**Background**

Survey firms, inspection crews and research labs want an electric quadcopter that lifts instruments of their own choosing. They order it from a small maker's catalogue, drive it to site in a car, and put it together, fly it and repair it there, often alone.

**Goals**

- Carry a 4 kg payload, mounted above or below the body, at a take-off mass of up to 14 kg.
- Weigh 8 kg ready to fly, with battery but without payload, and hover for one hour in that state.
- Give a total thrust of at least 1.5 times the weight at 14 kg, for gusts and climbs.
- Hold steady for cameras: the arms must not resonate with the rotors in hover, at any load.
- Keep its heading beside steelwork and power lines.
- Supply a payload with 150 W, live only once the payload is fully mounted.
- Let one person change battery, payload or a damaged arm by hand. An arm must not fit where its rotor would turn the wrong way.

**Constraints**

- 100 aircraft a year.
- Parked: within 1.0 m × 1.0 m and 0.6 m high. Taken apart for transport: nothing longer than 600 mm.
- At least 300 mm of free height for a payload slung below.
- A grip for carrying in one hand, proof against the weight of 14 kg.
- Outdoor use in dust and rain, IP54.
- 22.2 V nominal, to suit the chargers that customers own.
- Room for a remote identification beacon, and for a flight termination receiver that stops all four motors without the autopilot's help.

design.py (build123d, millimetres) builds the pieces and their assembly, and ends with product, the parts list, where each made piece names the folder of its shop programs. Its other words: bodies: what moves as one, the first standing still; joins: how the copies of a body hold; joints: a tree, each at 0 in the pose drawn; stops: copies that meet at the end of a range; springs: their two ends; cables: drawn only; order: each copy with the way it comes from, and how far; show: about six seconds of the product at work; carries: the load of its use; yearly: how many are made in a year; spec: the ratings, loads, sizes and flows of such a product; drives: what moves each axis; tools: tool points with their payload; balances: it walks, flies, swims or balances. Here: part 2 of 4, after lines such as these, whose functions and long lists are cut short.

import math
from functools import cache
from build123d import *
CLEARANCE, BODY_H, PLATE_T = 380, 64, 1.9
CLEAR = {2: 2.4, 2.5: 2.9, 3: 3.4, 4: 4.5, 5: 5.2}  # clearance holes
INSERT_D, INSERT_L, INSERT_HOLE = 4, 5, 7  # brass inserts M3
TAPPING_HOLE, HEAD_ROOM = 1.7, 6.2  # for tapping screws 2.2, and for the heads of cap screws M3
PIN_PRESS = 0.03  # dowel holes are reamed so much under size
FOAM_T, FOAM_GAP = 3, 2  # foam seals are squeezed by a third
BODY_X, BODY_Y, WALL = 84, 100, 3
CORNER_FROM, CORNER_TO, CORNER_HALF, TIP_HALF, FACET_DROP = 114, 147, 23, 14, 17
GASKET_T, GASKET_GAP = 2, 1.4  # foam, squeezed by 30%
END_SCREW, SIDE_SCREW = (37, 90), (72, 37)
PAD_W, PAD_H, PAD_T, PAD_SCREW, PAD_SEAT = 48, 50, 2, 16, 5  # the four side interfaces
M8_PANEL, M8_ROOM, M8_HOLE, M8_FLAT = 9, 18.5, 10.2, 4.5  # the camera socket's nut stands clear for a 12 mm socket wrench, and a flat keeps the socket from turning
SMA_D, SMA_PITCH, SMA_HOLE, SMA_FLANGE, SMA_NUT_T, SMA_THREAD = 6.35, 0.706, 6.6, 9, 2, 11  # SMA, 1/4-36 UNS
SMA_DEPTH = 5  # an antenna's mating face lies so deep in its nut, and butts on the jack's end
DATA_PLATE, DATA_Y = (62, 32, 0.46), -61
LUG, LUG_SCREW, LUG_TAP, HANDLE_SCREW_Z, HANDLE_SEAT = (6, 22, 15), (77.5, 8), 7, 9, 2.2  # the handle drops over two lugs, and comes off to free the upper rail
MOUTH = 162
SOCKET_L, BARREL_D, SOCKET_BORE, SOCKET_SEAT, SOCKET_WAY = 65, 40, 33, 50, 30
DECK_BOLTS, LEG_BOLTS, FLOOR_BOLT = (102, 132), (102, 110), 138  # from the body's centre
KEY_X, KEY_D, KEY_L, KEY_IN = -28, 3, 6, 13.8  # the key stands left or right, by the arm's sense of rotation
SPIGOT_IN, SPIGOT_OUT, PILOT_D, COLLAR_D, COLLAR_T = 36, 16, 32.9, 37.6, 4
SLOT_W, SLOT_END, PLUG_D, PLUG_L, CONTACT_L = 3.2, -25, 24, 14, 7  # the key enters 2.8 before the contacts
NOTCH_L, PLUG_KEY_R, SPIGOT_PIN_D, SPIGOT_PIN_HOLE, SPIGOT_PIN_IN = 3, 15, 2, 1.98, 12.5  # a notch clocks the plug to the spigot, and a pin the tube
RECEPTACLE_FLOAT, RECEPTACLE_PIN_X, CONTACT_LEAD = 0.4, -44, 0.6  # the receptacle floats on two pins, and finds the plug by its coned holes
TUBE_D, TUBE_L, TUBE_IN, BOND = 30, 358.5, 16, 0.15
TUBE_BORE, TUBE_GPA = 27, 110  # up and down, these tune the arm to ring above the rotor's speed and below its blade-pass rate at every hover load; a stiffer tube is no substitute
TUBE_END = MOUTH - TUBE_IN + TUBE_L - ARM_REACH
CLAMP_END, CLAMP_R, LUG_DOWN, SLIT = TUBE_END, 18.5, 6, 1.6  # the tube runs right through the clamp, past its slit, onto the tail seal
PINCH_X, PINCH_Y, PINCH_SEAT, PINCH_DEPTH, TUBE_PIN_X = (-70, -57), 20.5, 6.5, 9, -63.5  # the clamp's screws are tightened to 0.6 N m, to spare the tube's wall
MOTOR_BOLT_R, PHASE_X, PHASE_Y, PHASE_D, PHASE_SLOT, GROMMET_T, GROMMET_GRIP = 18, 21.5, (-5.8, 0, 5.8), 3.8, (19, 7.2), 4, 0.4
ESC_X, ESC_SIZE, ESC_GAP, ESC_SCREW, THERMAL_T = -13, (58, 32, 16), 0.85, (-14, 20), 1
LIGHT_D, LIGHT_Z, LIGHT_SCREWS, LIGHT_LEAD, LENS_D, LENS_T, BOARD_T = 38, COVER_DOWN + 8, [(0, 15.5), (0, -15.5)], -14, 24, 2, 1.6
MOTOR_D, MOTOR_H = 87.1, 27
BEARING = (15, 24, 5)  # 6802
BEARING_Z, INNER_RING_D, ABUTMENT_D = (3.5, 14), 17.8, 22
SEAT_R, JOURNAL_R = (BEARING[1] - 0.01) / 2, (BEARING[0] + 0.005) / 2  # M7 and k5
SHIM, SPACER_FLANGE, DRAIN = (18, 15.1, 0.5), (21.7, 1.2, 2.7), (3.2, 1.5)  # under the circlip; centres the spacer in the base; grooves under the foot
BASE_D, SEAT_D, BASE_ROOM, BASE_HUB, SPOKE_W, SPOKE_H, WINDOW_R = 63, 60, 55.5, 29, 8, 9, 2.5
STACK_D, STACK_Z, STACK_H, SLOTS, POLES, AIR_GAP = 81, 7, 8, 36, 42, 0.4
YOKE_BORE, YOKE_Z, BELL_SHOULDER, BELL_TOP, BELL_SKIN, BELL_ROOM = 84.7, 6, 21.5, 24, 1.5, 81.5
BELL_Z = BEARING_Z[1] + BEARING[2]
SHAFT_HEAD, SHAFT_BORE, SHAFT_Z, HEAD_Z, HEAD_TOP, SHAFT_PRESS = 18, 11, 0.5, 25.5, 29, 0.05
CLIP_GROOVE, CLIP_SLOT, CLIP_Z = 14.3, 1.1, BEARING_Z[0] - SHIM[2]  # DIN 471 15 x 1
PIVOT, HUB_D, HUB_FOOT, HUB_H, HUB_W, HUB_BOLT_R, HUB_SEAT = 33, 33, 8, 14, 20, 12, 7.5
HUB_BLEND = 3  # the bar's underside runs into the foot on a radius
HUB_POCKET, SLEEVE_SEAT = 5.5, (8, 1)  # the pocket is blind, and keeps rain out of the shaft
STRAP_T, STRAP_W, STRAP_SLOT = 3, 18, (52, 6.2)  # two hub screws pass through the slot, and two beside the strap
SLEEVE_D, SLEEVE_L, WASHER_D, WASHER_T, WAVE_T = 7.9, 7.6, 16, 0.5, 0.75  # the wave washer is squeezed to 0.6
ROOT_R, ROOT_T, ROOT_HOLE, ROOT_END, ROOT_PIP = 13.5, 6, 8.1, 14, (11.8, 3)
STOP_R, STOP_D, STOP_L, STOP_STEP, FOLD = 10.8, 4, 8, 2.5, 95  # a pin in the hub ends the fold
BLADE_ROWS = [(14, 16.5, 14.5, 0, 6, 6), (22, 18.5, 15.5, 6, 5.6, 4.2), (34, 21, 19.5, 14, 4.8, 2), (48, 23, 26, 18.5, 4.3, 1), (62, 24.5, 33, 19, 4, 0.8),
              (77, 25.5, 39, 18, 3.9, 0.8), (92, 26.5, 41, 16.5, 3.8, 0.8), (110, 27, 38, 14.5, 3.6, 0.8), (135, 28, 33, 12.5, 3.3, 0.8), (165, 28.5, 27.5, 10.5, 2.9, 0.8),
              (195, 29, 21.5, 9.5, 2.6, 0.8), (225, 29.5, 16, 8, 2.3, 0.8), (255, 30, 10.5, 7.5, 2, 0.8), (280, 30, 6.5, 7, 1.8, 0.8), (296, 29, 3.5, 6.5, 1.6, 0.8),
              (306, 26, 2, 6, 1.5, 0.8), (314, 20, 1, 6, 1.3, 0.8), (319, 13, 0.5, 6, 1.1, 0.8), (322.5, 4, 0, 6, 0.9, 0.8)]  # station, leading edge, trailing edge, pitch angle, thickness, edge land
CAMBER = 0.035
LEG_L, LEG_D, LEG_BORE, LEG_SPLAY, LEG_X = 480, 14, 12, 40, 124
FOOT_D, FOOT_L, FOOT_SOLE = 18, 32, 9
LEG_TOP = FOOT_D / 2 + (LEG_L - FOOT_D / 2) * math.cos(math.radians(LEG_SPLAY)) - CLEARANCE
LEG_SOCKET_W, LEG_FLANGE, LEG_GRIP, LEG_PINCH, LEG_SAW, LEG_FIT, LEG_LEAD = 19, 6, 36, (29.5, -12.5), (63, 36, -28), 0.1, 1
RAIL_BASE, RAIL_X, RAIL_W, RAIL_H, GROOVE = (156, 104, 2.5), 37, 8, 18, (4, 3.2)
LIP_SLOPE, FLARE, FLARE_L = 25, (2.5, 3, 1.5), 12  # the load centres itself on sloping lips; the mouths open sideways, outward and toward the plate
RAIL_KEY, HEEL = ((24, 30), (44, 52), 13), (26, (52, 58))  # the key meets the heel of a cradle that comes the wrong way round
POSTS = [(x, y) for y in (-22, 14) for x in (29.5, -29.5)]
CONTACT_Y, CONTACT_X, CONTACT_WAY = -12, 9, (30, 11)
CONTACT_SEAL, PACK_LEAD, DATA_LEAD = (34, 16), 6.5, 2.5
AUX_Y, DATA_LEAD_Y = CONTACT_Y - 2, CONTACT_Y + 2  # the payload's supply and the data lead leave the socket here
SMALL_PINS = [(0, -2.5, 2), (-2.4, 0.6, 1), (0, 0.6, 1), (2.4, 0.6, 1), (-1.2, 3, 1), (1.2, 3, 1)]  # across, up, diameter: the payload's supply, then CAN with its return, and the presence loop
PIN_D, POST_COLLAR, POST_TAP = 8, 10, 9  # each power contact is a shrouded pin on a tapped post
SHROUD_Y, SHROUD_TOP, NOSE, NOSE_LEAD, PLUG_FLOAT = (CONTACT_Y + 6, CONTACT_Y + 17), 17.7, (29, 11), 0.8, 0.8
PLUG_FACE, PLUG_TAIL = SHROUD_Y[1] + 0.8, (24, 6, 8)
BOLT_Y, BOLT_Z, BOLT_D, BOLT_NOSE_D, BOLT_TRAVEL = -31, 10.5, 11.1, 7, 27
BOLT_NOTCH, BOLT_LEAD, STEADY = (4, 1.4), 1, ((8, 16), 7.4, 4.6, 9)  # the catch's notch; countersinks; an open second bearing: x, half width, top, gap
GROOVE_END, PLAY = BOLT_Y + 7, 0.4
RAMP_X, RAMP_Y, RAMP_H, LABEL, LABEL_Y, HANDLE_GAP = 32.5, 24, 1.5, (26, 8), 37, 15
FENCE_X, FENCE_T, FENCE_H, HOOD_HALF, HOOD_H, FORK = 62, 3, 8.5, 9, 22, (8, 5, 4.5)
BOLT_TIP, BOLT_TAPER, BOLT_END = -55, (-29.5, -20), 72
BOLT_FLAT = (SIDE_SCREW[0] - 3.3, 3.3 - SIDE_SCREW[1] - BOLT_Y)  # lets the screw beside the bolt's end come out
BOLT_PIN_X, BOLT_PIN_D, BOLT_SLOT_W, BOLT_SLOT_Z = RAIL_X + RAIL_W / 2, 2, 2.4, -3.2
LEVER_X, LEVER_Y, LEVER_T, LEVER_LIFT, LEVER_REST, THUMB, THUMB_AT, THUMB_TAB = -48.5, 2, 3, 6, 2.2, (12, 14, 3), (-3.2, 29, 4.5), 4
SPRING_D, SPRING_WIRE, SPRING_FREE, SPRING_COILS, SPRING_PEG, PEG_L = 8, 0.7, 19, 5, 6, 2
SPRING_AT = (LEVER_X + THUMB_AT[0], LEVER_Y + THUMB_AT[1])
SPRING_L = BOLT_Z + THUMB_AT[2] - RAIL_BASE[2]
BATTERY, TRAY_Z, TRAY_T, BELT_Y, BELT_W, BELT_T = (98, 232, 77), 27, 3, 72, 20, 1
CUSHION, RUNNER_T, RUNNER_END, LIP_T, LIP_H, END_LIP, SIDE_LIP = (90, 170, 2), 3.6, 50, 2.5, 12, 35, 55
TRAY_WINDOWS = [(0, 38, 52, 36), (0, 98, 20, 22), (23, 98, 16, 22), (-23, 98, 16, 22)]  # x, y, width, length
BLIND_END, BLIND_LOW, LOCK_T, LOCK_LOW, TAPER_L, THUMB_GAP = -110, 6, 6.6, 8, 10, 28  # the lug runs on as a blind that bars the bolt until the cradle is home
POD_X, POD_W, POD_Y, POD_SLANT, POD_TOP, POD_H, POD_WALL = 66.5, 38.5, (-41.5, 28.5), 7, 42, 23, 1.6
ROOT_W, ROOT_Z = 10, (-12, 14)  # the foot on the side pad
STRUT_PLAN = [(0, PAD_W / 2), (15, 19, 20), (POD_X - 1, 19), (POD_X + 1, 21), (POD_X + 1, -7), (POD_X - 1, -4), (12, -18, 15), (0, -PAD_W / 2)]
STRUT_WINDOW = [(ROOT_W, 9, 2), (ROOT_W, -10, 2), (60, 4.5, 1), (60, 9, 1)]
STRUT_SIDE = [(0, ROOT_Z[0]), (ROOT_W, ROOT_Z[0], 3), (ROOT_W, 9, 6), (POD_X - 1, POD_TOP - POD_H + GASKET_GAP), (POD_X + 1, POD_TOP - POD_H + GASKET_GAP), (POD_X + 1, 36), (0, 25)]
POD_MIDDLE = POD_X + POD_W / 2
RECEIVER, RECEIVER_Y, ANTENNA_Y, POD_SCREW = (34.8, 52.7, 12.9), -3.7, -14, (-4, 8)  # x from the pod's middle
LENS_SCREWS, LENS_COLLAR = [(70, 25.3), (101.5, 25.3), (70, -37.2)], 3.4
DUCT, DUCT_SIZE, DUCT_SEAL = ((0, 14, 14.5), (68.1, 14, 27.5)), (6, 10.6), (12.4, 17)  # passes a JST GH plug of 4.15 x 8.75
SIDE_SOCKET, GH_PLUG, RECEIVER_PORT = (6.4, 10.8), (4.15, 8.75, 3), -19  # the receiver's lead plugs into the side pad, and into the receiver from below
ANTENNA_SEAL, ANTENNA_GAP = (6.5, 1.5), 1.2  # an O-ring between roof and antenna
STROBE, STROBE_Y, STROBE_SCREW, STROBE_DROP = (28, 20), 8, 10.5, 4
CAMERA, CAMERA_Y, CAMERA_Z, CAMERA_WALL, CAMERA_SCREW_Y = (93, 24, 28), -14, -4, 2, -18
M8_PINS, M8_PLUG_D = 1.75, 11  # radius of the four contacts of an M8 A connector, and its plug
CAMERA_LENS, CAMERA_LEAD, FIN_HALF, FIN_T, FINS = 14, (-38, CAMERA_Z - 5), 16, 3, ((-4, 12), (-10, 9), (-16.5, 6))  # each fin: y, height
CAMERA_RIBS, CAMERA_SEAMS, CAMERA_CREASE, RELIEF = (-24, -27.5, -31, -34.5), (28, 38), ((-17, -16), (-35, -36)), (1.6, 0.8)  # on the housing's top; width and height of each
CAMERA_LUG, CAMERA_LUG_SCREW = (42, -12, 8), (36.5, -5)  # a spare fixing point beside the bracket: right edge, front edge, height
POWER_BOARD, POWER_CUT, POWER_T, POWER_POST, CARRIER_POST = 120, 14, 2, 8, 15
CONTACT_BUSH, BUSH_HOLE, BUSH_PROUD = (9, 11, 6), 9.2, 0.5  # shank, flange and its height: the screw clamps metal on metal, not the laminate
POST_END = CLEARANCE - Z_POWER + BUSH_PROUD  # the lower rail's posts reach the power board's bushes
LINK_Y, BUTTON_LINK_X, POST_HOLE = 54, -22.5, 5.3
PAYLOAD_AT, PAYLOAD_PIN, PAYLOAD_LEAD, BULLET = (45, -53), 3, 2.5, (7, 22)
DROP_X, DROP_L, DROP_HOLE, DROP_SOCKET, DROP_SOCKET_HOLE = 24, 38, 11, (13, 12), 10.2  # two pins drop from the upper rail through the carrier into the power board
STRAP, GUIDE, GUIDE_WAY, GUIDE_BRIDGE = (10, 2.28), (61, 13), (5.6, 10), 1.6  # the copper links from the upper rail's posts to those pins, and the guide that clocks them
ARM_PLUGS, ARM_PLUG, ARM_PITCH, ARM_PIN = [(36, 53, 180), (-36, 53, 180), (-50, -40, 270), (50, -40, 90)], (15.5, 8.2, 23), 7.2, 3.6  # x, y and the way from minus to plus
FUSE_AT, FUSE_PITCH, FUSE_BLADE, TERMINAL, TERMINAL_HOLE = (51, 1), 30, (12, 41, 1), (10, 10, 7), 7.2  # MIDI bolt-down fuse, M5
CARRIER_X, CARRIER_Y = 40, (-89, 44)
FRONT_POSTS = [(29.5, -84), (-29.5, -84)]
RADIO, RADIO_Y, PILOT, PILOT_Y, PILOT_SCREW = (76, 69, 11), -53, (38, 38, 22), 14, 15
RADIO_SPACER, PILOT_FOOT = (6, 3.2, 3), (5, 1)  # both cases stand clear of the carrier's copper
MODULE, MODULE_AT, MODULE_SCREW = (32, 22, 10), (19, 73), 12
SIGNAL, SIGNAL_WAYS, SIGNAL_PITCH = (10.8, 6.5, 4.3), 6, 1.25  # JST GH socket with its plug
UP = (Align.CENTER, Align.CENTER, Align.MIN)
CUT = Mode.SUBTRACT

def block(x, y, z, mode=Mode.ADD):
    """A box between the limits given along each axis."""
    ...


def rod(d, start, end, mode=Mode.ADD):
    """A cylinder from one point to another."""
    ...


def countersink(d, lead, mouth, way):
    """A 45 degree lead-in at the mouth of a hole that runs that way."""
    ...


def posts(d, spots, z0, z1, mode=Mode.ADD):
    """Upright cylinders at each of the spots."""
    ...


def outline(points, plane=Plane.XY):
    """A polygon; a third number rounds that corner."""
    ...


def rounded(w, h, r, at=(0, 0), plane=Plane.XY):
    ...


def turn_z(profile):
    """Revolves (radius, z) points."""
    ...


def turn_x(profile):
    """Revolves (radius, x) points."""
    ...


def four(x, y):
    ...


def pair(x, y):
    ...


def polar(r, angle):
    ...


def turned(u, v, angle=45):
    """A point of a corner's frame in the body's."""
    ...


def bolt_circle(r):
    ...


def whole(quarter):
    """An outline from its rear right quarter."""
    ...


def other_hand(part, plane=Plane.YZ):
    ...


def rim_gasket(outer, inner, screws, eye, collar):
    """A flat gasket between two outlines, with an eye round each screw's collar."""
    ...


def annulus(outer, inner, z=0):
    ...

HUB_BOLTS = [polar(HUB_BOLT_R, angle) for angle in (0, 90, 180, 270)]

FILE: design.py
SHAFT_OUTSIDE = [(JOURNAL_R - 0.5, SHAFT_Z), (JOURNAL_R, SHAFT_Z + 0.7), (JOURNAL_R, CLIP_Z - CLIP_SLOT), (CLIP_GROOVE / 2, CLIP_Z - CLIP_SLOT),
                 (CLIP_GROOVE / 2, CLIP_Z), (JOURNAL_R, CLIP_Z), (JOURNAL_R, BELL_Z), ((BEARING[0] + SHAFT_PRESS) / 2, BELL_Z + 0.5),
                 ((BEARING[0] + SHAFT_PRESS) / 2, HEAD_Z), (SHAFT_HEAD / 2 - 0.03, HEAD_Z), (SHAFT_HEAD / 2 - 0.03, HEAD_TOP - 0.4), (SHAFT_HEAD / 2 - 0.43, HEAD_TOP)]


def make_motor_shaft():
    with BuildPart() as shaft:
        turn_z(SHAFT_OUTSIDE + [(SHAFT_BORE / 2, HEAD_TOP), (SHAFT_BORE / 2, SHAFT_Z)])
    return shaft.part


def bush(outer, inner, length):
    with BuildPart() as piece:
        extrude(annulus(outer, inner), length)
    return piece.part


SPACER_BORE, SPACER_L = BEARING[0] + 0.1, BEARING_Z[1] - BEARING_Z[0] - BEARING[2]
SPACER_OUTSIDE = [(INNER_RING_D / 2, SPACER_L), (INNER_RING_D / 2, SPACER_FLANGE[2]), (SPACER_FLANGE[0] / 2, SPACER_FLANGE[2]), (SPACER_FLANGE[0] / 2, SPACER_FLANGE[1]),
                  (INNER_RING_D / 2, SPACER_FLANGE[1]), (INNER_RING_D / 2, 0)]
SPACER_INSIDE = [(SPACER_BORE / 2 + 0.4, SPACER_L), (SPACER_BORE / 2, SPACER_L - 0.4), (SPACER_BORE / 2, 0)]


def make_bearing_spacer():
    with BuildPart() as spacer:
        turn_z(SPACER_OUTSIDE + SPACER_INSIDE[::-1])
    return spacer.part


# ---- Propeller
PIVOTS = [(0, PIVOT), (0, -PIVOT)]
STOP_PINS = [(0, PIVOT - STOP_R), (0, STOP_R - PIVOT)]


def hub_outline(boss=True):
    with BuildSketch() as sketch:
        SlotCenterToCenter(2 * PIVOT, HUB_W if boss else STRAP_W, rotation=90)
        if boss:
            Circle(HUB_D / 2)
            fillet(sketch.vertices().filter_by(lambda v: 1 < abs(v.Y) < HUB_D / 2), 6)
    return sketch.sketch


def make_hub_bar():
    foot, beyond = HUB_D / 2, PIVOT + HUB_W
    with BuildPart() as hub:
        extrude(hub_outline(), HUB_H)
        revolve(outline([(foot, 0), (beyond, 0), (beyond, HUB_FOOT), (foot, HUB_FOOT, HUB_BLEND)], Plane.XZ), Axis.Z, mode=CUT)
        posts(SHAFT_HEAD, [(0, 0)], 0, HUB_POCKET, CUT)
        posts(CLEAR[3], HUB_BOLTS, 0, HUB_H, CUT)
        posts(6, HUB_BOLTS, HUB_SEAT, HUB_H, CUT)
        posts(CLEAR[5], PIVOTS, HUB_FOOT, HUB_H, CUT)
        posts(SLEEVE_SEAT[0], PIVOTS, HUB_H - SLEEVE_SEAT[1], HUB_H, CUT)
        posts(STOP_D - PIN_PRESS, STOP_PINS, HUB_FOOT, HUB_H, CUT)
    return hub.part


def strap_slot():
    with BuildSketch() as sketch:
        SlotOverall(*STRAP_SLOT, rotation=90)
    return sketch.sketch


def make_hub_strap():
    with BuildPart() as strap:
        extrude(hub_outline(boss=False), STRAP_T)
        extrude(strap_slot(), STRAP_T, mode=CUT)
        chamfer(strap.edges().group_by(Axis.Z)[-1], 1)
        posts(CLEAR[5], PIVOTS, 0, STRAP_T, CUT)
    return strap.part


def make_pivot_sleeve():
    return bush(SLEEVE_D, CLEAR[5], SLEEVE_L + SLEEVE_SEAT[1])


def make_blade_washer():
    return bush(WASHER_D, ROOT_HOLE + 0.1, WASHER_T)


def aerofoil(x, lead, trail, pitch, thickness, land, share):
    """Points of a section from the leading to the trailing edge; share 1 is the back, 0 the mean line, -1 the face."""
    chord, slope, points = lead + trail, math.tan(math.radians(pitch)), []
    arch = CAMBER * chord * (1 - land / ROOT_T)
    for s in (0, 0.04, 0.12, 0.25, 0.4, 0.6, 0.8, 1):
        swell = 2.6 * math.sqrt(s) * (1 - s)
        mean = (0.35 - s) * chord * slope + arch * (4 * s * (1 - s) - 0.7)
        points.append(Vector(x, s * chord - lead, mean + share * (land + (thickness - land) * swell) / 2))
    return points


def aerofoil_line(row, share):
    points = aerofoil(*row, share)
    return Edge.make_spline(points, parameters=[(p.Y - points[0].Y) / (points[-1].Y - points[0].Y) for p in points])


def blade_section(row):
    back, face = aerofoil_line(row, 1), aerofoil_line(row, -1)
    return Face(Wire([back, Edge.make_line(back @ 1, face @ 1), face, Edge.make_line(face @ 0, back @ 0)]))


def fold_recess():
    """The step under the root's heel, in which the stop pin runs."""
    angle = FOLD + math.degrees(math.asin(STOP_D / 2 / STOP_R))
    reach = 2 * ROOT_R
    with BuildSketch(Plane.XY.offset(-ROOT_T / 2)) as sketch:
        Polygon((0, 0), polar(reach, 180 - angle), (-reach, reach), (-reach, -reach), polar(reach, 180 + angle), align=None)
        Circle(STOP_R - STOP_D / 2 - 0.4, mode=CUT)
    return sketch.sketch


@cache
def make_clockwise_blade():
    _, lead, trail, *_ = BLADE_ROWS[0]
    with BuildPart() as blade:
        loft([blade_section(row) for row in BLADE_ROWS])
        with BuildSketch(Plane.XY.offset(-ROOT_T / 2)):
            with BuildLine():
                Polyline((0, ROOT_R), (ROOT_END, trail), (ROOT_END, -lead), polar(ROOT_R, -102))
                ThreePointArc(polar(ROOT_R, -102), (-ROOT_R, 0), (0, ROOT_R))
            make_face()
            Circle(ROOT_HOLE / 2, mode=CUT)
        extrude(amount=ROOT_T, dir=(0, 0, 1))
        extrude(fold_recess(), STOP_STEP, dir=(0, 0, 1), mode=CUT)
        posts(ROOT_PIP[1], [(ROOT_PIP[0], 0)], ROOT_T / 2 - 1, ROOT_T / 2, CUT)
    return blade.part


def make_anticlockwise_blade():
    return other_hand(make_clockwise_blade(), Plane.XZ)


# ---- Legs
def on_leg(along, across=0):
    """A point (x, z) by its distance down the leg and outward from it."""
    x, z = turned(along, across, LEG_SPLAY - 90)
    return x, z + LEG_TOP


def leg_socket_outline():
    inner, outer, half = MOUTH - SOCKET_L - LEG_X, CORNER_TO - LEG_X - 2, LEG_SOCKET_W / 2
    return outline([(inner, 0), (outer, 0), (*on_leg(LEG_GRIP, half), 1.5), (*on_leg(LEG_GRIP, -17.5), 3), (*on_leg(24, -17.5), 3),
                    (*on_leg(15, -half), 5), (*on_leg(0, -half), 4), (on_leg(0, -half)[0], -LEG_FLANGE, 3.3), (inner, -LEG_FLANGE, 1.5)], Plane.XZ)


def make_leg_socket():
    half, at = LEG_SOCKET_W / 2, lambda p, y: (p[0], y, p[1])
    with BuildPart() as socket:
        extrude(leg_socket_outline(), half, both=True)
        rod(LEG_D + LEG_FIT, at(on_leg(0), 0), at(on_leg(LEG_GRIP), 0), CUT)
        countersink(LEG_D + LEG_FIT, LEG_LEAD, at(on_leg(LEG_GRIP), 0), Vector(at(on_leg(0), 0)) - Vector(at(on_leg(LEG_GRIP), 0)))
        rod(LEG_SAW[0], at(on_leg(*LEG_SAW[1:]), -SLIT / 2), at(on_leg(*LEG_SAW[1:]), SLIT / 2), CUT)
        rod(CLEAR[4], at(on_leg(*LEG_PINCH), -half), at(on_leg(*LEG_PINCH), 0), CUT)
        rod(4, at(on_leg(*LEG_PINCH), 0), at(on_leg(*LEG_PINCH), half), CUT)
        posts(CLEAR[4], [(u - LEG_X, 0) for u in LEG_BOLTS], -LEG_FLANGE, 0, CUT)
        posts(8, [(FLOOR_BOLT - LEG_X, 0)], -3, 0, CUT)
    return socket.part


# ---- Payload rails
def lip(x):
    """The height of the groove's sloping lip."""
    return RAIL_BASE[2] + GROOVE[1] + (RAIL_X + GROOVE[0] - x) * math.tan(math.radians(LIP_SLOPE))


def tongue_section(side, y, inner, outer, low, rise=0):
    """Across a groove or a tongue; rise lifts its sloping face off the lip."""
    return outline([(side * inner, low), (side * outer, low), (side * outer, lip(outer) + rise), (side * inner, lip(inner) + rise)], Plane.XZ.offset(-y))


def make_rail():
    w, d, t = RAIL_BASE
    outer, gap, root, throat = RAIL_X + RAIL_W, LEVER_T / 2 + 0.3, RAIL_X + GROOVE[0], d / 2 - FLARE_L
    with BuildPart() as rail:
        extrude(rounded(w, d, 6), t)
        block((-RAMP_X, RAMP_X), (-d / 2, DATA_Y + DATA_PLATE[1] / 2 + 1), (0, t), CUT)  # clears the data plate
        ramp = [(RAMP_X, RAMP_Y), (RAMP_X, throat), (RAMP_X - FLARE[0], d / 2)]
        extrude(outline(ramp + [(-x, y) for x, y in reversed(ramp)], Plane.XY.offset(t)), RAMP_H)
        block(*RAIL_KEY[:2], (t, RAIL_KEY[2]))
        extrude(rounded(*LABEL, 1, (0, LABEL_Y), Plane.XY.offset(t + RAMP_H)), -0.5, mode=CUT)
        for s in (1, -1):
            block((s * (LUG_SCREW[0] - 6.5), s * w), (-HANDLE_GAP, HANDLE_GAP), (0, t), CUT)
            guide = [(2 - d / 2, t), (d / 2, t), (d / 2, RAIL_H, 3), (8 - d / 2, RAIL_H, 3), (2 - d / 2, RAIL_H - 6)]
            extrude(outline(guide, Plane.YZ.offset(s * (RAIL_X + RAIL_W / 2))), RAIL_W / 2, both=True)
            block((s * FENCE_X, s * (FENCE_X + FENCE_T)), (BOLT_Y + HOOD_HALF + 1, d / 2), (t, FENCE_H))
            block((s * outer, s * FENCE_X), (d / 2 - FENCE_T, d / 2), (t, FENCE_H))
            for y in (SIDE_SCREW[1] - 8, SIDE_SCREW[1] + 8):  # ribs beside the rear screws
                block((s * (FENCE_X + FENCE_T), s * (w / 2 - 1)), (y - 1, y + 1), (t, t + FENCE_T))
        block((BOLT_TIP - 3, -RAIL_X), (BOLT_Y - HOOD_HALF, BOLT_Y + HOOD_HALF), (t, HOOD_H))
        block((LEVER_X - gap - 0.2, LEVER_X + gap + 0.2), (BOLT_Y - 6, BOLT_Y + HOOD_HALF), (t, HOOD_H - 1.6), CUT)  # room for the catch under the hood
        for s in (1, -1):
            inner = RAMP_X + PLAY / 2
            loft([tongue_section(s, y, inner, root, t) for y in (GROOVE_END, throat)] + [tongue_section(s, d / 2, inner - FLARE[0], root + FLARE[0], t - FLARE[2], FLARE[1])], ruled=True, mode=CUT)
            extrude(outline([(s * RAIL_X, throat), (s * (RAIL_X + FLARE[0]), d / 2), (s * RAIL_X, d / 2)], Plane.XY.offset(t)), RAIL_H, mode=CUT)
        block((LEVER_X - 6, -outer), (BOLT_Y + HOOD_HALF, LEVER_Y - 15), (t, BOLT_Z + LEVER_REST))  # the catch rests here
        block((LEVER_X - FORK[0], -outer), (LEVER_Y - FORK[1], LEVER_Y + FORK[1]), (t, BOLT_Z + FORK[2]))
        block((LEVER_X - gap, LEVER_X + gap), (LEVER_Y - FORK[1], LEVER_Y + FORK[1]), (t, RAIL_H), CUT)
        rod(KEY_D + 0.1, (LEVER_X - FORK[0], LEVER_Y, BOLT_Z), (-RAIL_X, LEVER_Y, BOLT_Z), CUT)
        heel_y, heel_z = turned(THUMB_AT[1] + THUMB[1] / 2, THUMB_AT[2], -LEVER_LIFT)
        block((SPRING_AT[0] - SPRING_D / 2, -outer), (LEVER_Y + heel_y - 1.5, LEVER_Y + heel_y + 1.5), (t, BOLT_Z + heel_z))  # ends the catch's travel
        posts(SPRING_PEG, [SPRING_AT], t, t + PEG_L)  # short, so that the spring goes in from the side
        span, half, top, slot = STEADY
        block(span, (BOLT_Y - half, BOLT_Y + half), (t, BOLT_Z + top))
        block(span, (BOLT_Y - slot / 2, BOLT_Y + slot / 2), (BOLT_Z, BOLT_Z + top), CUT)
        rod(BOLT_NOSE_D + PLAY, (BOLT_TIP, BOLT_Y, BOLT_Z), (0, BOLT_Y, BOLT_Z), CUT)
        rod(BOLT_D + PLAY, (0, BOLT_Y, BOLT_Z), (w / 2, BOLT_Y, BOLT_Z), CUT)
        countersink(BOLT_NOSE_D + PLAY, BOLT_LEAD, (-RAIL_X, BOLT_Y, BOLT_Z), (-1, 0, 0))
        countersink(BOLT_D + PLAY, BOLT_LEAD / 2, (outer, BOLT_Y, BOLT_Z), (-1, 0, 0))
        rod(BOLT_PIN_D + 0.1, (BOLT_PIN_X, -d / 2, BOLT_Z), (BOLT_PIN_X, BOLT_Y, BOLT_Z), CUT)
        extrude(contact_flange(PLAY), t, mode=CUT)
        posts(CLEAR[3], POSTS + four(*SIDE_SCREW), 0, t, CUT)
    return rail.part


def contact_flange(grow=0, z=0):
    return rounded(*[size + 2 * grow for size in CONTACT_SEAL], 2 + grow, (0, CONTACT_Y), Plane.XY.offset(z))


def make_contact_seal():
    with BuildPart() as seal:  # between the plate and the rail's socket, round its posts and its two leads
        extrude(contact_flange(), FOAM_T)
        posts(POST_COLLAR, pair(CONTACT_X, CONTACT_Y), 0, FOAM_T, CUT)
        posts(DATA_LEAD, [(0, DATA_LEAD_Y)], 0, FOAM_T, CUT)
        posts(PAYLOAD_LEAD, [(0, AUX_Y)], 0, FOAM_T, CUT)
    return seal.part


def make_contact_link():
    span = DROP_X - CONTACT_X
    with BuildPart() as link:  # 23 mm2 of copper
        with BuildSketch():
            SlotCenterToCenter(span, STRAP[0])
        extrude(amount=STRAP[1])
        posts(POST_HOLE, pair(span / 2, 0), 0, STRAP[1], CUT)
    return link.part

def make_link_guide():
    (w, d), (way, window), channel = GUIDE, GUIDE_WAY, (STRAP[0] + 0.3) / 2
    low, top = POST_END - STRAP[1], -PLATE_T
    with BuildPart() as guide:  # keeps the links in line, and apart from each other and the deck
        extrude(rounded(w, d, 1, plane=Plane.XY.offset(low)), top - low)
        for s in (1, -1):
            block((s * (CONTACT_X - channel), s * w), (-channel, channel), (low, POST_END), CUT)
        posts(PIN_D + 0.3, pair(CONTACT_X, 0), POST_END, top, CUT)
        posts(POST_COLLAR + 0.3, pair(CONTACT_X, 0), top - 1.3, top, CUT)
        posts(2 * channel, pair(DROP_X, 0), POST_END, POST_END + 3.2, CUT)  # for the heads of the pins' screws
        block((-way / 2, way / 2), (-d, d), (low, top - GUIDE_BRIDGE), CUT)  # the socket's leads pass between the links
        block((-way / 2, way / 2), (-window / 2, window / 2), (low, top), CUT)
    return guide.part


BOLT_OUTSIDE = [(1.5, BOLT_TIP), (BOLT_NOSE_D / 2, BOLT_TIP + 3.5), (BOLT_NOSE_D / 2, BOLT_TAPER[0]), (BOLT_D / 2, BOLT_TAPER[1]), (BOLT_D / 2, BOLT_END - 0.8), (BOLT_D / 2 - 0.8, BOLT_END)]


def bolt_slot():
    with BuildSketch(Plane.XY.offset(BOLT_SLOT_Z)) as sketch:
        with Locations((BOLT_PIN_X - BOLT_TRAVEL / 2, 0)):
            SlotOverall(BOLT_TRAVEL + BOLT_PIN_D, BOLT_SLOT_W)
    return sketch.sketch


def make_rail_bolt():
    with BuildPart() as bolt:
        turn_x([(0, BOLT_TIP), *BOLT_OUTSIDE, (0, BOLT_END)])
        extrude(bolt_slot(), -BOLT_D, mode=CUT)
        wide, deep = BOLT_NOTCH
        near, far, floor = LEVER_X - wide / 2, LEVER_X + wide / 2, deep - BOLT_NOSE_D / 2
        # on the catch's side only, so that the cradle's lug always rides on the full round
        extrude(outline([(near, floor), (far, floor), (far + 2 * deep, floor - 2 * deep), (near, floor - 2 * deep)]), BOLT_D, both=True, mode=CUT)
        block((BOLT_FLAT[0], BOLT_END), (-BOLT_D, BOLT_D), (-BOLT_D, BOLT_FLAT[1]), CUT)
    return bolt.part


def make_rail_lever():
    x, y, z = THUMB_AT
    nose = BOLT_Y - LEVER_Y - 3.5
    with BuildPart() as lever:
        extrude(outline([(nose, LEVER_REST), (-12, LEVER_REST), (-4, -4, 3), (4, -4, 3), (12, LEVER_REST), (y - 6.5, LEVER_REST), (y - 5, z), (y, z), (y, z + THUMB[2]),
                         (-8, z + THUMB[2]), (nose, LEVER_REST + 3.6, 1)], Plane.YZ), LEVER_T / 2, both=True)
        extrude(rounded(*THUMB[:2], 2, (x, y), Plane.XY.offset(z)), THUMB[2])
        block((-LEVER_T / 2, LEVER_T / 2), (y, y + THUMB[1] / 2 + THUMB_TAB), (z + 1, z + THUMB[2]))
        posts(SPRING_PEG, [(x, y)], z - PEG_L, z)
        rod(KEY_D + 0.3, (-LEVER_T, 0, 0), (LEVER_T, 0, 0), CUT)
    return lever.part


def make_lever_spring():
    return bush(SPRING_D, SPRING_D - 2 * SPRING_WIRE, SPRING_L)


CRADLE_SCREWS = pair(15, 13)


def make_battery_cradle():
    w, d, _ = BATTERY
    low, top = RAIL_BASE[2] + PLAY, TRAY_Z + TRAY_T
    side, end = w / 2 + 0.3, d / 2 + 0.3
    flank, tip, nose = RAIL_X - PLAY, RAIL_X + GROOVE[0] - PLAY, GROOVE_END + TAPER_L
    inner = flank - RUNNER_T
    runner = [(GROOVE_END, low + 1), (nose, low), (RUNNER_END, low), (HEEL[1][1], TRAY_Z)]
    blind = [(BLIND_END, TRAY_Z), (BLIND_END, BLIND_LOW + 3), (BLIND_END + TAPER_L, BLIND_LOW), (BOLT_Y - 17, BLIND_LOW), (BOLT_Y - 9, low + 1)]
    with BuildPart() as cradle:
        extrude(rounded(w, 2 * (end + LIP_T), 3, plane=Plane.XY.offset(TRAY_Z)), TRAY_T)
        for s, front in ((1, [(GROOVE_END, TRAY_Z)]), (-1, blind)):
            block((-END_LIP, END_LIP), (s * end, s * (end + LIP_T)), (top, top + LIP_H))
            block((s * (side - TRAY_T), s * (side + LIP_T)), (-SIDE_LIP, SIDE_LIP), (TRAY_Z, top))
            block((s * side, s * (side + LIP_T)), (-SIDE_LIP, SIDE_LIP), (top, top + LIP_H))
            extrude(outline(runner + front, Plane.YZ.offset(s * (flank - RUNNER_T / 2))), RUNNER_T / 2, both=True)
            tongue = [tongue_section(s, GROOVE_END, flank - 1, tip - 2, low + 1, -1.5), *[tongue_section(s, y, flank - 1, tip, low) for y in (nose, RUNNER_END)]]
            loft(tongue, ruled=True)  # it lies on the groove's lip
            for x, y, across, along in TRAY_WINDOWS:
                extrude(rounded(across, along, 5, (x, s * y), Plane.XY.offset(TRAY_Z)), TRAY_T, mode=CUT)
        extrude(outline([(-flank, BLIND_END), (2 - flank, BLIND_END), (-flank, BLIND_END + TAPER_L)]), TRAY_Z, mode=CUT)
        block((-flank, -inner), (-BELT_Y - BELT_W / 2 - 1, -BELT_Y + BELT_W / 2 + 1), (TRAY_Z - BELT_T - 1, TRAY_Z), CUT)
        lock = [(-inner, BOLT_Y + 8), (LOCK_T - flank, BOLT_Y + 8), (LOCK_T - flank, BOLT_Y - 8), (-inner, BOLT_Y - 8 - TAPER_L)]
        extrude(outline(lock, Plane.XY.offset(LOCK_LOW)), TRAY_Z - LOCK_LOW)  # the lug that the bolt holds
        rod(BOLT_NOSE_D + PLAY, (-RAIL_X, BOLT_Y, BOLT_Z), (0, BOLT_Y, BOLT_Z), CUT)
        countersink(BOLT_NOSE_D + PLAY, BOLT_LEAD, (LOCK_T - flank, BOLT_Y, BOLT_Z), (-1, 0, 0))
        block((-flank, -HEEL[0]), HEEL[1], (BLIND_LOW, TRAY_Z))
        block((-w / 2, -w), (SPRING_AT[1] - THUMB_GAP / 2, SPRING_AT[1] + THUMB_GAP / 2), (TRAY_Z, top + LIP_H), CUT)  # lets the thumb at the catch
        with Locations(*[(x, y, top) for x, y in CRADLE_SCREWS]):
            CounterSinkHole(CLEAR[3] / 2, 3.4, TRAY_T, 90)
    return cradle.part


def make_battery_pad():
    with BuildPart() as pad:
        extrude(rounded(*CUSHION[:2], 6), CUSHION[2])
    return pad.part


# ---- Outriggers and camera
def pod_outline(z, inset=0):
    x0, x1, (y0, y1) = POD_X + inset, POD_X + POD_W - inset, (POD_Y[0] + inset, POD_Y[1] - inset)
    return outline([(x0, y0, 2.5 - inset), (x1, y0 + POD_SLANT, 2.5 - inset), (x1, y1, 4.5 - inset), (x0, y1, 4.5 - inset)], Plane.XY.offset(z))


@cache
def make_right_outrigger():
    low = POD_TOP - POD_H
    rim = low + GASKET_GAP
    with BuildPart() as struts:
        extrude(outline(STRUT_PLAN), POD_TOP)
        extrude(outline(STRUT_WINDOW), POD_TOP, mode=CUT)
        extrude(outline(STRUT_SIDE, Plane.XZ), PAD_W, both=True, mode=Mode.INTERSECT)
    with BuildPart() as outrigger:
        extrude(pod_outline(rim), POD_TOP - rim)
        fillet(outrigger.edges().group_by(Axis.Z)[-1], 1)
        add(struts.part)
        extrude(outline([(0, PAD_W / 2), (ROOT_W, 20.5), (ROOT_W, -19), (0, -PAD_W / 2)], Plane.XY.offset(ROOT_Z[0])), ROOT_Z[1] - ROOT_Z[0])
        extrude(pod_outline(low, POD_WALL), POD_H - 2, mode=CUT)
        posts(4.8, LENS_SCREWS, rim, POD_TOP - 2)
        posts(LENS_COLLAR, LENS_SCREWS, low, rim)  # these set the gasket's squeeze
        posts(TAPPING_HOLE, LENS_SCREWS, low, low + 6.5, CUT)
        posts(SMA_HOLE, [(POD_MIDDLE, ANTENNA_Y)], low, POD_TOP, CUT)
        posts(CLEAR[2.5], [(POD_MIDDLE + POD_SCREW[0], POD_SCREW[1])], low, POD_TOP, CUT)
        loft([rounded(*DUCT_SIZE, 1, (y, z), Plane.YZ.offset(x)) for x, y, z in DUCT], mode=CUT)
        for y in (PAD_SCREW, -PAD_SCREW):
            rod(CLEAR[3], (0, y, 0), (12, y, 0), CUT)
            rod(HEAD_ROOM, (PAD_SEAT, y, 0), (12, y, 0), CUT)
    return outrigger.part


def make_left_outrigger():
    return other_hand(make_right_outrigger())


def make_strobe_lens():
    with BuildPart() as lens:
        extrude(pod_outline(0), LENS_T)
        posts(CLEAR[2], LENS_SCREWS, 0, LENS_T, CUT)
    return lens.part


def make_lens_gasket():
    return rim_gasket(pod_outline(0), pod_outline(0, POD_WALL), LENS_SCREWS, LENS_COLLAR + 3.2, LENS_COLLAR)


def make_camera_bracket():
    w, _, h = CAMERA
    low, top = CAMERA_Z - h / 2, CAMERA_Z + h / 2
    with BuildPart() as bracket:
        extrude(outline([(-28, 0), (28, 0), (25, CAMERA_Y + 2), (-25, CAMERA_Y + 2)], Plane.XY.offset(low)), h)
        block((-10, 10), (0, CAMERA_Y + 4), (low + 3, top - 3), CUT)
        extrude(rounded(w, h, 4, (0, CAMERA_Z), Plane.XZ.offset(-CAMERA_Y - 2)), 2)
        for s in (1, -1):
            block((s * (w / 2 - CAMERA_WALL - 8.3), s * (w / 2 - CAMERA_WALL - 0.3)), (CAMERA_Y, CAMERA_SCREW_Y - 4), (CAMERA_Z - 8, CAMERA_Z + 8))
            rod(INSERT_D, (s * (w / 2 - CAMERA_WALL - INSERT_HOLE), CAMERA_SCREW_Y, CAMERA_Z), (s * w / 2, CAMERA_SCREW_Y, CAMERA_Z), CUT)
            rod(CLEAR[3], (s * PAD_SCREW, 0, 0), (s * PAD_SCREW, CAMERA_Y, 0), CUT)
            rod(HEAD_ROOM, (s * PAD_SCREW, -PAD_SEAT, 0), (s * PAD_SCREW, CAMERA_Y, 0), CUT)
        block((PAD_W / 2, CAMERA_LUG[0]), (0, CAMERA_LUG[1]), (top - CAMERA_LUG[2], top))
        posts(INSERT_D, [CAMERA_LUG_SCREW], top - CAMERA_LUG[2], top, CUT)
        block((-FIN_HALF, FIN_HALF), (0, CAMERA_Y), (top, top + PLAY))
        block((-FIN_HALF, FIN_HALF), (0, FINS[-1][0] - FIN_T / 2), (top + PLAY, top + FIN_T))
        for y, rise in FINS:
            block((-FIN_HALF, FIN_HALF), (y - FIN_T / 2, y + FIN_T / 2), (top + FIN_T, top + rise))
    return bracket.part


CAMERA_SCREWS = [(x, CAMERA_Z) for x in (31, -31)]


def make_camera_housing():
    w, d, h = CAMERA
    front, top, (wide, high), ((x0, y0), (x1, y1)) = CAMERA_Y - d, CAMERA_Z + h / 2, RELIEF, CAMERA_CREASE
    with BuildPart() as housing:
        extrude(rounded(w, h, 4, (0, CAMERA_Z), Plane.XZ.offset(-CAMERA_Y)), d)
        chamfer(housing.edges().group_by(Axis.Y)[0], 1)
        extrude(rounded(w - 2 * CAMERA_WALL, h - 2 * CAMERA_WALL, 2, (0, CAMERA_Z), Plane.XZ.offset(-CAMERA_Y)), d - CAMERA_WALL, mode=CUT)
        for y in CAMERA_RIBS:  # from the crease to the right end
            block((x0 + (x1 - x0) * (y - y0) / (y1 - y0) + 2 * wide, w / 2 - 4), (y - wide / 2, y + wide / 2), (top, top + high))
        for x in CAMERA_SEAMS:
            block((x - wide / 2, x + wide / 2), (CAMERA_Y, front), (top - high, top + high), CUT)
        extrude(outline([(x0, y0), (x1, y1), (4 - w / 2, y1), (4 - w / 2, y0)], Plane.XY.offset(top)), -high, mode=CUT)
        rod(CLEAR[3], (-w, CAMERA_SCREW_Y, CAMERA_Z), (w, CAMERA_SCREW_Y, CAMERA_Z), CUT)
        for d, (x, z) in [(CAMERA_LENS + PLAY, (0, CAMERA_Z)), (M8_PLUG_D + 0.6, CAMERA_LEAD), *[(CLEAR[2], spot) for spot in CAMERA_SCREWS]]:
            rod(d, (x, front, z), (x, front + CAMERA_WALL, z), CUT)
    return housing.part


# ---- Circuit boards
POWER_OUTLINE = whole([(POWER_BOARD / 2, POWER_BOARD / 2 - POWER_CUT), (POWER_BOARD / 2 - POWER_CUT, POWER_BOARD / 2)])
PACK_PADS = [pair(x, CONTACT_Y) for x in (CONTACT_X, -DROP_X)]  # lower rail, upper rail: plus, then minus
PAYLOAD_PADS = pair(*PAYLOAD_AT)  # upper rail, lower rail
FUSE_PADS = [(FUSE_AT[0], FUSE_AT[1] + s * FUSE_PITCH / 2) for s in (-1, 1)]
ARM_PADS = [[(x + dx, y + dy) for dx, dy in (polar(ARM_PITCH / 2, angle), polar(-ARM_PITCH / 2, angle))] for x, y, angle in ARM_PLUGS]
PILOT_SCREWS = [(x, PILOT_Y + y) for x, y in four(PILOT_SCREW, PILOT_SCREW)]


def make_power_board():
    with BuildPart() as board:
        extrude(outline(POWER_OUTLINE), POWER_T)
        posts(3.2, POSTS, 0, POWER_T, CUT)
        posts(BUSH_HOLE, PACK_PADS[0], 0, POWER_T, CUT)
        posts(DROP_SOCKET_HOLE, PACK_PADS[1], 0, POWER_T, CUT)
        posts(PAYLOAD_PIN, PAYLOAD_PADS, 0, POWER_T, CUT)
        posts(ARM_PIN, sum(ARM_PADS, []), 0, POWER_T, CUT)
        posts(TERMINAL_HOLE, FUSE_PADS, 0, POWER_T, CUT)
    return board.part


def make_carrier_board():
    with BuildPart() as board:
        block((-CARRIER_X, CARRIER_X), CARRIER_Y, (0, BOARD_T))
        posts(3.2, POSTS + FRONT_POSTS, 0, BOARD_T, CUT)
        posts(2.7, PILOT_SCREWS, 0, BOARD_T, CUT)
        posts(DROP_HOLE, PACK_PADS[1], 0, BOARD_T, CUT)
    return board.part


def make_light_board():
    with BuildPart() as board:
        Cylinder(LIGHT_D / 2, BOARD_T, align=UP)
        posts(2.4, LIGHT_SCREWS, 0, BOARD_T, CUT)
    return board.part


def make_strobe_board():
    with BuildPart() as board:
        Box(*STROBE, BOARD_T, align=UP)
        posts(2.2, pair(STROBE_SCREW, 0), 0, BOARD_T, CUT)
    return board.part


# ---- Bought units
def make_arm_tube():
    with BuildPart() as tube:
        rod(TUBE_D, (0, 0, 0), (TUBE_L, 0, 0))
        rod(TUBE_BORE, (0, 0, 0), (TUBE_L, 0, 0), CUT)
        posts(KEY_D + 0.05, [(TUBE_L - TUBE_END + TUBE_PIN_X, 0)], 0, TUBE_D, CUT)  # both holes are drilled in line, and set the rotor upright
        posts(SPIGOT_PIN_D + 0.05, [(TUBE_IN + COLLAR_T / 2, 0)], 0, TUBE_D, CUT)
    return tube.part


def make_leg_tube():
    return bush(LEG_D, LEG_BORE, LEG_L - FOOT_SOLE)


def make_foot():
    with BuildPart() as foot:
        turn_z([(0, FOOT_SOLE), (FOOT_D / 2, FOOT_SOLE, FOOT_D / 2 - 0.1), (FOOT_D / 2, FOOT_SOLE - FOOT_L), (LEG_D / 2 - 0.1, FOOT_SOLE - FOOT_L), (LEG_D / 2 - 0.1, 0), (0, 0)])
    return foot.part


ARM_CONTACTS = [(5, -2, 4), (-5, -2, 4), (4, 6, 2), (-4, 6, 2), (2.5, -8, 2), (-2.5, -8, 2)]  # across, up, diameter: two for power, then throttle, telemetry, lights and infrared


def make_arm_receptacle():
    face = -SPIGOT_IN - 0.3
    with BuildPart() as receptacle:
        rod(SOCKET_BORE - 2 * RECEPTACLE_FLOAT, (-SOCKET_SEAT, 0, 0), (face, 0, 0))
        for y, z, d in ARM_CONTACTS:
            rod(d + 0.1, (-SPIGOT_IN - 10, y, z), (face, y, z), CUT)
            countersink(d + 0.1, CONTACT_LEAD, (face, y, z), (-1, 0, 0))
        for s in (1, -1):
            rod(KEY_D + 2 * RECEPTACLE_FLOAT, (RECEPTACLE_PIN_X, s * (KEY_IN - RECEPTACLE_FLOAT), 0), (RECEPTACLE_PIN_X, s * SOCKET_BORE, 0), CUT)
    return receptacle.part


def make_arm_plug():
    with BuildPart() as plug:
        for y, z, d in ARM_CONTACTS:
            rod(d, (-SPIGOT_IN - CONTACT_L, y, z), (-SPIGOT_IN, y, z))
        chamfer(plug.edges().filter_by(GeomType.CIRCLE).group_by(Axis.X)[0], 0.4)
        rod(PLUG_D - 0.1, (-SPIGOT_IN, 0, 0), (PLUG_L - SPIGOT_IN, 0, 0))
        block((-SPIGOT_IN, NOTCH_L - SPIGOT_IN), (0.05 - SLOT_W / 2, SLOT_W / 2 - 0.05), (PLUG_D / 2 - 1, PLUG_KEY_R))  # key and shoulder
    return plug.part


def make_speed_controller():
    w, d, h = ESC_SIZE
    with BuildPart() as esc:
        extrude(rounded(w, d, 3, (ESC_X, 0), Plane.XY.offset(-ESC_GAP)), -h)
        for s in (1, -1):
            block((ESC_SCREW[0] - 4, ESC_SCREW[0] + 4), (s * (d / 2 - 1), s * (ESC_SCREW[1] + 4)), (-5, 0))
            posts(CLEAR[3], [(ESC_SCREW[0], s * ESC_SCREW[1])], -5, 0, CUT)
        with Locations((ESC_X + 5, 0, -ESC_GAP - h)):
            with GridLocations(1, 4, 1, 7):
                Box(w - 20, 2, 3, mode=CUT)
    return esc.part


def make_phase_plug():
    with BuildPart() as plug:
        Cylinder(BULLET[0] / 2, BULLET[1], align=UP)
        chamfer(plug.edges().filter_by(GeomType.CIRCLE), 1)
    return plug.part


def make_stator_stack():
    with BuildPart() as stack:
        with BuildSketch(Plane.XY.offset(STACK_Z)):
            with PolarLocations(36, SLOTS):
                Rectangle(8, 2.4)
            with PolarLocations(STACK_D / 2 - 0.5, SLOTS):
                Rectangle(0.9, 5.2)
            add(annulus(65, SEAT_D + 0.06))
        extrude(amount=STACK_H)
    return stack.part


TERMINAL_Z = STACK_Z + STACK_H + 1.2


def make_stator_winding():
    with BuildPart() as coil:
        extrude(rounded(5.2, STACK_H + 5, 2.2, (0, STACK_Z + STACK_H / 2), Plane.YZ.offset(32.9)), 6.5)
        block((32, 40), (-1.2, 1.2), (STACK_Z, STACK_Z + STACK_H), CUT)
    with BuildPart() as winding:
        with PolarLocations(0, SLOTS):
            add(coil.part)
        extrude(annulus(67, 62, TERMINAL_Z), 1)
        block((PHASE_X - 3, 32), (-8, 8), (TERMINAL_Z, TERMINAL_Z + 1))
    return winding.part


def make_magnet_ring():
    with BuildPart() as ring:
        extrude(annulus(MOTOR_D, YOKE_BORE, YOKE_Z), BELL_SHOULDER - YOKE_Z)
        with Locations((0, 0, STACK_Z + STACK_H / 2)):
            with PolarLocations(STACK_D / 2 + AIR_GAP, POLES):
                Box(1.6, 5, STACK_H + 1, align=(Align.MIN, Align.CENTER, Align.CENTER))
    return ring.part


def make_circlip():
    inner = CLIP_GROOVE / 2
    with BuildPart() as clip:
        with BuildSketch():
            with Locations((0, 0.44)):
                Circle(inner + 1.76)
            with Locations(*pair(3.35, -0.6 * inner)):
                Rectangle(3.4, inner + 3.6, align=(Align.CENTER, Align.MAX))
            Circle(inner + 3.6, mode=Mode.INTERSECT)
            Circle(inner, mode=CUT)
            Rectangle(3.3, 2 * inner, align=(Align.CENTER, Align.MAX), mode=CUT)
            with Locations(*pair(3.35, -8.4)):
                Circle(0.85, mode=CUT)
        extrude(amount=1)
    return clip.part


def make_rail_socket_frame():
    t = RAIL_BASE[2]
    with BuildPart() as frame:
        for s in (1, -1):
            block((s * 17, s * 19), (CONTACT_Y - 8, CONTACT_Y + 6), (t, SHROUD_TOP + 1))
            block((s * 17, s * 32.5), (POSTS[0][1] - 3, POSTS[0][1] + 4), (t, t + 2))
        block((-17, 17), (CONTACT_Y - 1, CONTACT_Y + 4), (SHROUD_TOP, SHROUD_TOP + 1))
        posts(CLEAR[3], POSTS[:2], t, t + 2, CUT)
    return frame.part


def nose_section(y, grow=0, size=NOSE):
    return rounded(size[0] + 2 * grow, size[1] + 2 * grow, 2 + grow, (0, BOLT_Z), Plane.XZ.offset(-y))


def make_rail_contact():
    with BuildPart() as contact:
        rod(PIN_D - 0.1, (0, 0, BOLT_Z), (0, SHROUD_Y[1] - CONTACT_Y - 2, BOLT_Z))
        chamfer(contact.edges().filter_by(GeomType.CIRCLE).sort_by(Axis.Y)[-1], 0.6)
        posts(PIN_D, [(0, 0)], POST_END, BOLT_Z + PIN_D / 2 + 0.5)
        posts(5, [(0, 0)], POST_END, POST_END + POST_TAP, CUT)
    return contact.part


def make_rail_socket():
    back, mouth = SHROUD_Y
    with BuildPart() as socket:
        block((-17, 17), (CONTACT_Y - 7, mouth), (RAIL_BASE[2], SHROUD_TOP))
        extrude(contact_flange(0, FOAM_GAP), RAIL_BASE[2])
        posts(POST_COLLAR, pair(CONTACT_X, CONTACT_Y), -PLATE_T - 1, FOAM_GAP)  # insulates the posts from the plate
        loft([nose_section(back, 0.2), nose_section(mouth - NOSE_LEAD, 0.2), nose_section(mouth, 0.2 + NOSE_LEAD)], ruled=True, mode=CUT)
        posts(PIN_D, pair(CONTACT_X, CONTACT_Y), POST_END, BOLT_Z + PIN_D / 2 + 0.5, CUT)
        for x in (CONTACT_X, -CONTACT_X):
            rod(PIN_D - 0.1, (x, CONTACT_Y, BOLT_Z), (x, back, BOLT_Z), CUT)
        for x, z, d in SMALL_PINS:  # shorter than the power pins, so that they meet last and part first
            rod(d, (x, back, BOLT_Z + z), (x, mouth - 5, BOLT_Z + z))
    return socket.part


def make_socket_cap():
    mouth = SHROUD_Y[1]
    with BuildPart() as cap:  # closes the socket that is not in use
        extrude(nose_section(mouth, 0.55), 5)
        extrude(nose_section(mouth, 1.5), -2)
        extrude(nose_section(mouth, -1), 5, mode=CUT)
    return cap.part


def make_rail_plug():
    with BuildPart() as plug:
        block((-21, 21), (PLUG_FACE, PLUG_FACE + 13), (5, TRAY_Z))
        extrude(nose_section(PLUG_FACE, PLUG_FLOAT, PLUG_TAIL), -PLUG_TAIL[2], mode=CUT)
        posts(3, CRADLE_SCREWS, TRAY_Z - 7, TRAY_Z, CUT)
    return plug.part


def make_rail_plug_nose():
    tip = SHROUD_Y[0] + 0.8
    with BuildPart() as nose:  # floats in the plug, and hides the pack's live sleeves
        loft([nose_section(tip, -NOSE_LEAD), nose_section(tip + NOSE_LEAD), nose_section(PLUG_FACE)], ruled=True)
        extrude(nose_section(PLUG_FACE, 0, PLUG_TAIL), -PLUG_TAIL[2])
        for x in (CONTACT_X, -CONTACT_X):
            rod(PIN_D, (x, tip, BOLT_Z), (x, SHROUD_Y[1] - 1, BOLT_Z), CUT)
        for x, z, d in SMALL_PINS:
            rod(d + 0.1, (x, tip, BOLT_Z + z), (x, SHROUD_Y[1] - 4, BOLT_Z + z), CUT)
    return nose.part


def make_drop_pin():
    r = (PIN_D - 0.1) / 2
    with BuildPart() as pin:
        turn_z([(0, 0), (r, 0), (r, 1.5 - DROP_L), (r - 1, -DROP_L), (0, -DROP_L)])
        posts(5, [(0, 0)], -POST_TAP, 0, CUT)
        for s in (1, -1):  # flats for a 7 mm spanner
            block((-r, r), (s * 3.5, s * r), (-POST_TAP - 6, -POST_TAP - 1), CUT)
    return pin.part


def make_drop_socket():
    d, high = DROP_SOCKET
    with BuildPart() as socket:
        Cylinder(d / 2, high, align=UP)
        posts(DROP_SOCKET_HOLE - 0.2, [(0, 0)], -POWER_T, 0)
        posts(PIN_D, [(0, 0)], -POWER_T, high, CUT)
        countersink(PIN_D, 1, (0, 0, high), (0, 0, -1))
    return socket.part


def make_battery():
    with BuildPart() as pack:
        Box(*BATTERY, align=UP)
        fillet(pack.edges(), 4)
    return pack.part


def make_battery_belt():
    w, _, h = BATTERY
    with BuildPart() as belt:
        for grow, mode in ((BELT_T, Mode.ADD), (0, CUT)):
            x, low, high = w / 2 + grow, -TRAY_T - CUSHION[2] - grow, h + grow
            extrude(outline([(-x, low), (x, low), (x, high, 4 + grow), (-x, high, 4 + grow)], Plane.XZ), BELT_W / 2, both=True, mode=mode)
        block((w / 2 + BELT_T, w / 2 + BELT_T + 3), (-BELT_W / 2 - 2, BELT_W / 2 + 2), (25, 45))  # buckle
    return belt.part


RECEIVER_STUD = 2 + ANTENNA_GAP + SMA_DEPTH  # through the pod's roof


def make_receiver():
    w, d, h = RECEIVER
    strobe = pair(STROBE_SCREW, STROBE_Y)
    with BuildPart() as receiver:
        extrude(rounded(w, d, 2.5, (0, RECEIVER_Y)), -h)
        posts(SMA_D, [(0, ANTENNA_Y)], 0, RECEIVER_STUD)
        block((-SIGNAL[0] / 2, SIGNAL[0] / 2), (RECEIVER_PORT - SIGNAL[1], RECEIVER_PORT), (-h - SIGNAL[2], -h))
        posts(2.5, pair(*POD_SCREW), -6, 0, CUT)
        posts(4, strobe, -h - STROBE_DROP, -h)
        posts(2, strobe, -h - STROBE_DROP, -h + 2, CUT)
    return receiver.part


def make_helical_antenna():
    with BuildPart() as antenna:
        turn_z([(0, SMA_DEPTH), (SMA_D / 2, SMA_DEPTH), (SMA_D / 2, 0), (13.75, 0), (13.75, 14, 20), (11, 59, 2), (0, 59)])
    return antenna.part


def make_sma_jack():
    with BuildPart() as jack:
        turn_z([(0, -7), (2, -7), (2, -2), (SMA_FLANGE / 2, -2), (SMA_FLANGE / 2, 0), (SMA_D / 2, 0), (SMA_D / 2, SMA_THREAD), (0, SMA_THREAD)])
    return jack.part


def make_radio_antenna():
    with BuildPart() as antenna:
        turn_z([(0, SMA_DEPTH), (SMA_D / 2, SMA_DEPTH), (SMA_D / 2, 0), (5, 0), (5, 20.5), (4, 21.5), (4, 28.5), (0, 28.5)])
        with Locations(Pos(0, 0, 29.5) * Rot(0, 90, 0)):
            with Locations((0, 0, -5.5)):
                Cylinder(5.5, 24, align=UP)
            Cone(4.5, 3, 120, align=UP)
    return antenna.part


def stub_antenna(d, length):
    with BuildPart() as antenna:
        turn_z([(0, SMA_DEPTH), (SMA_D / 2, SMA_DEPTH), (SMA_D / 2, 0), (4.5, 0), (4.2, 2), (3.9, 5.6), (d / 2, 6), (d / 2, length, d / 3), (0, length)])
    return antenna.part


def make_vent():
    with BuildPart() as vent:
        turn_z([(0, -8), (3, -8), (3, 0), (6.5, 0), (6.5, 3.5, 1.5), (0, 3.5)])
    return vent.part


def make_camera_socket():
    with BuildPart() as socket:
        turn_z([(0, -12), (5, -12), (5, 0), (6.5, 0), (6.5, 3), (4, 3), (4, -4), (2.7, -4), (2.7, 2.5), (0, 2.5)])
        block((-5, 5), (M8_FLAT, 5), (-12, 0), CUT)
        add(make_camera_contacts(), mode=CUT)
        posts(1.4, bolt_circle(M8_PINS), -4, 3, CUT)
    return socket.part


def make_camera_contacts():
    with BuildPart() as contacts:
        posts(1.4, bolt_circle(M8_PINS), -15, 2.2)
        posts(2, bolt_circle(M8_PINS), -9, -7)  # moulded in
        posts(1, bolt_circle(M8_PINS), -4, 2.2, CUT)
    return contacts.part


def make_camera_pins():
    with BuildPart() as pins:
        posts(1, bolt_circle(M8_PINS), -2, 8)
    return pins.part


def make_camera_plug():
    with BuildPart() as plug:
        turn_z([(0, 3.5), (2.8, 3.5), (2.8, -3), (4, -3), (4, 3), (M8_PLUG_D / 2, 3), (M8_PLUG_D / 2, 12), (4.5, 27), (2.5, 31), (0, 31)])
        posts(1, bolt_circle(M8_PINS), 0, 8, CUT)
        for z in (8, 13, 18, 23):  # ribs of the strain relief
            extrude(annulus(13, 7.4, z), 1.6, mode=CUT)
    return plug.part

def make_camera():
    front = CAMERA_Y - CAMERA[1] + CAMERA_WALL
    with BuildPart() as camera:
        block((-42, 35), (front, front + 12), (CAMERA_Z - 10, CAMERA_Z + 10))
        rod(CAMERA_LENS, (0, front, CAMERA_Z), (0, front - 9, CAMERA_Z))
        rod(11, (0, front - 8, CAMERA_Z), (0, front - 9, CAMERA_Z), CUT)
        for x, z in CAMERA_SCREWS:
            rod(2, (x, front, z), (x, front + 6, z), CUT)
    return camera.part


def make_thumb_screw():
    with BuildPart() as screw:
        turn_z([(0, -6), (1.5, -6), (1.5, 0), (2.5, 0), (2.5, 3), (3.2, 3), (3.2, 10, 0.6), (0, 10)])
    return screw.part


def make_handle_screw():
    with BuildPart() as screw:  # its neck keeps the knob clear of the handle
        turn_z([(0, -8), (2, -8), (2, 0), (4, 0), (4, 6), (8, 6), (8, 9.5, 0.6), (0, 9.5)])
    return screw.part


def make_flight_controller():
    with BuildPart() as pilot:
        extrude(rounded(*PILOT[:2], 3, plane=Plane.XY.offset(PILOT_FOOT[1])), PILOT[2])
        chamfer(pilot.edges().group_by(Axis.Z)[-1], 2)
        posts(PILOT_FOOT[0], four(PILOT_SCREW, PILOT_SCREW), 0, PILOT_FOOT[1])
        Box(23, 5, PILOT_FOOT[1], align=UP)  # its 80-pin plug
        posts(2.5, four(PILOT_SCREW, PILOT_SCREW), 0, 6, CUT)
    return pilot.part


def make_radio():
    with BuildPart() as radio:
        extrude(rounded(*RADIO[:2], 4), RADIO[2])
        with Locations((0, 0, RADIO[2])):
            with GridLocations(5, 1, 9, 1):
                Box(2.5, RADIO[1] - 14, 3, mode=CUT)
        posts(3.2, [(x, y - RADIO_Y) for x, y in POSTS[:2] + FRONT_POSTS], 0, RADIO[2], CUT)
    return radio.part


def make_module():
    with BuildPart() as module:
        extrude(rounded(*MODULE[:2], 2), MODULE[2])
        posts(3, pair(MODULE_SCREW, 0), 0, 6, CUT)
    return module.part


def make_signal_socket(ways):
    with BuildPart() as socket:
        Box(SIGNAL[1], SIGNAL[0] + (ways - SIGNAL_WAYS) * SIGNAL_PITCH, SIGNAL[2], align=(Align.MAX, Align.CENTER, Align.MIN))
        block((-4, -1), (-2, 2), (SIGNAL[2], SIGNAL[2] + 0.8))  # latch
    return socket.part


def make_side_socket():
    w, h = SIDE_SOCKET
    with BuildPart() as socket:
        extrude(rounded(w, h, 0.5), -PAD_T - WALL)
        extrude(rounded(w + 3, h + 3, 1, plane=Plane.XY.offset(-PAD_T - WALL)), -1)
        Box(*GH_PLUG, align=UP)
    return socket.part


def make_power_plug():
    with BuildPart() as plug:
        turn_z([(0, -POWER_T), (PAYLOAD_PIN / 2 - 0.1, -POWER_T), (PAYLOAD_PIN / 2 - 0.1, 0), (BULLET[0] / 2, 0), (BULLET[0] / 2, BULLET[1], 1), (0, BULLET[1])])
    return plug.part
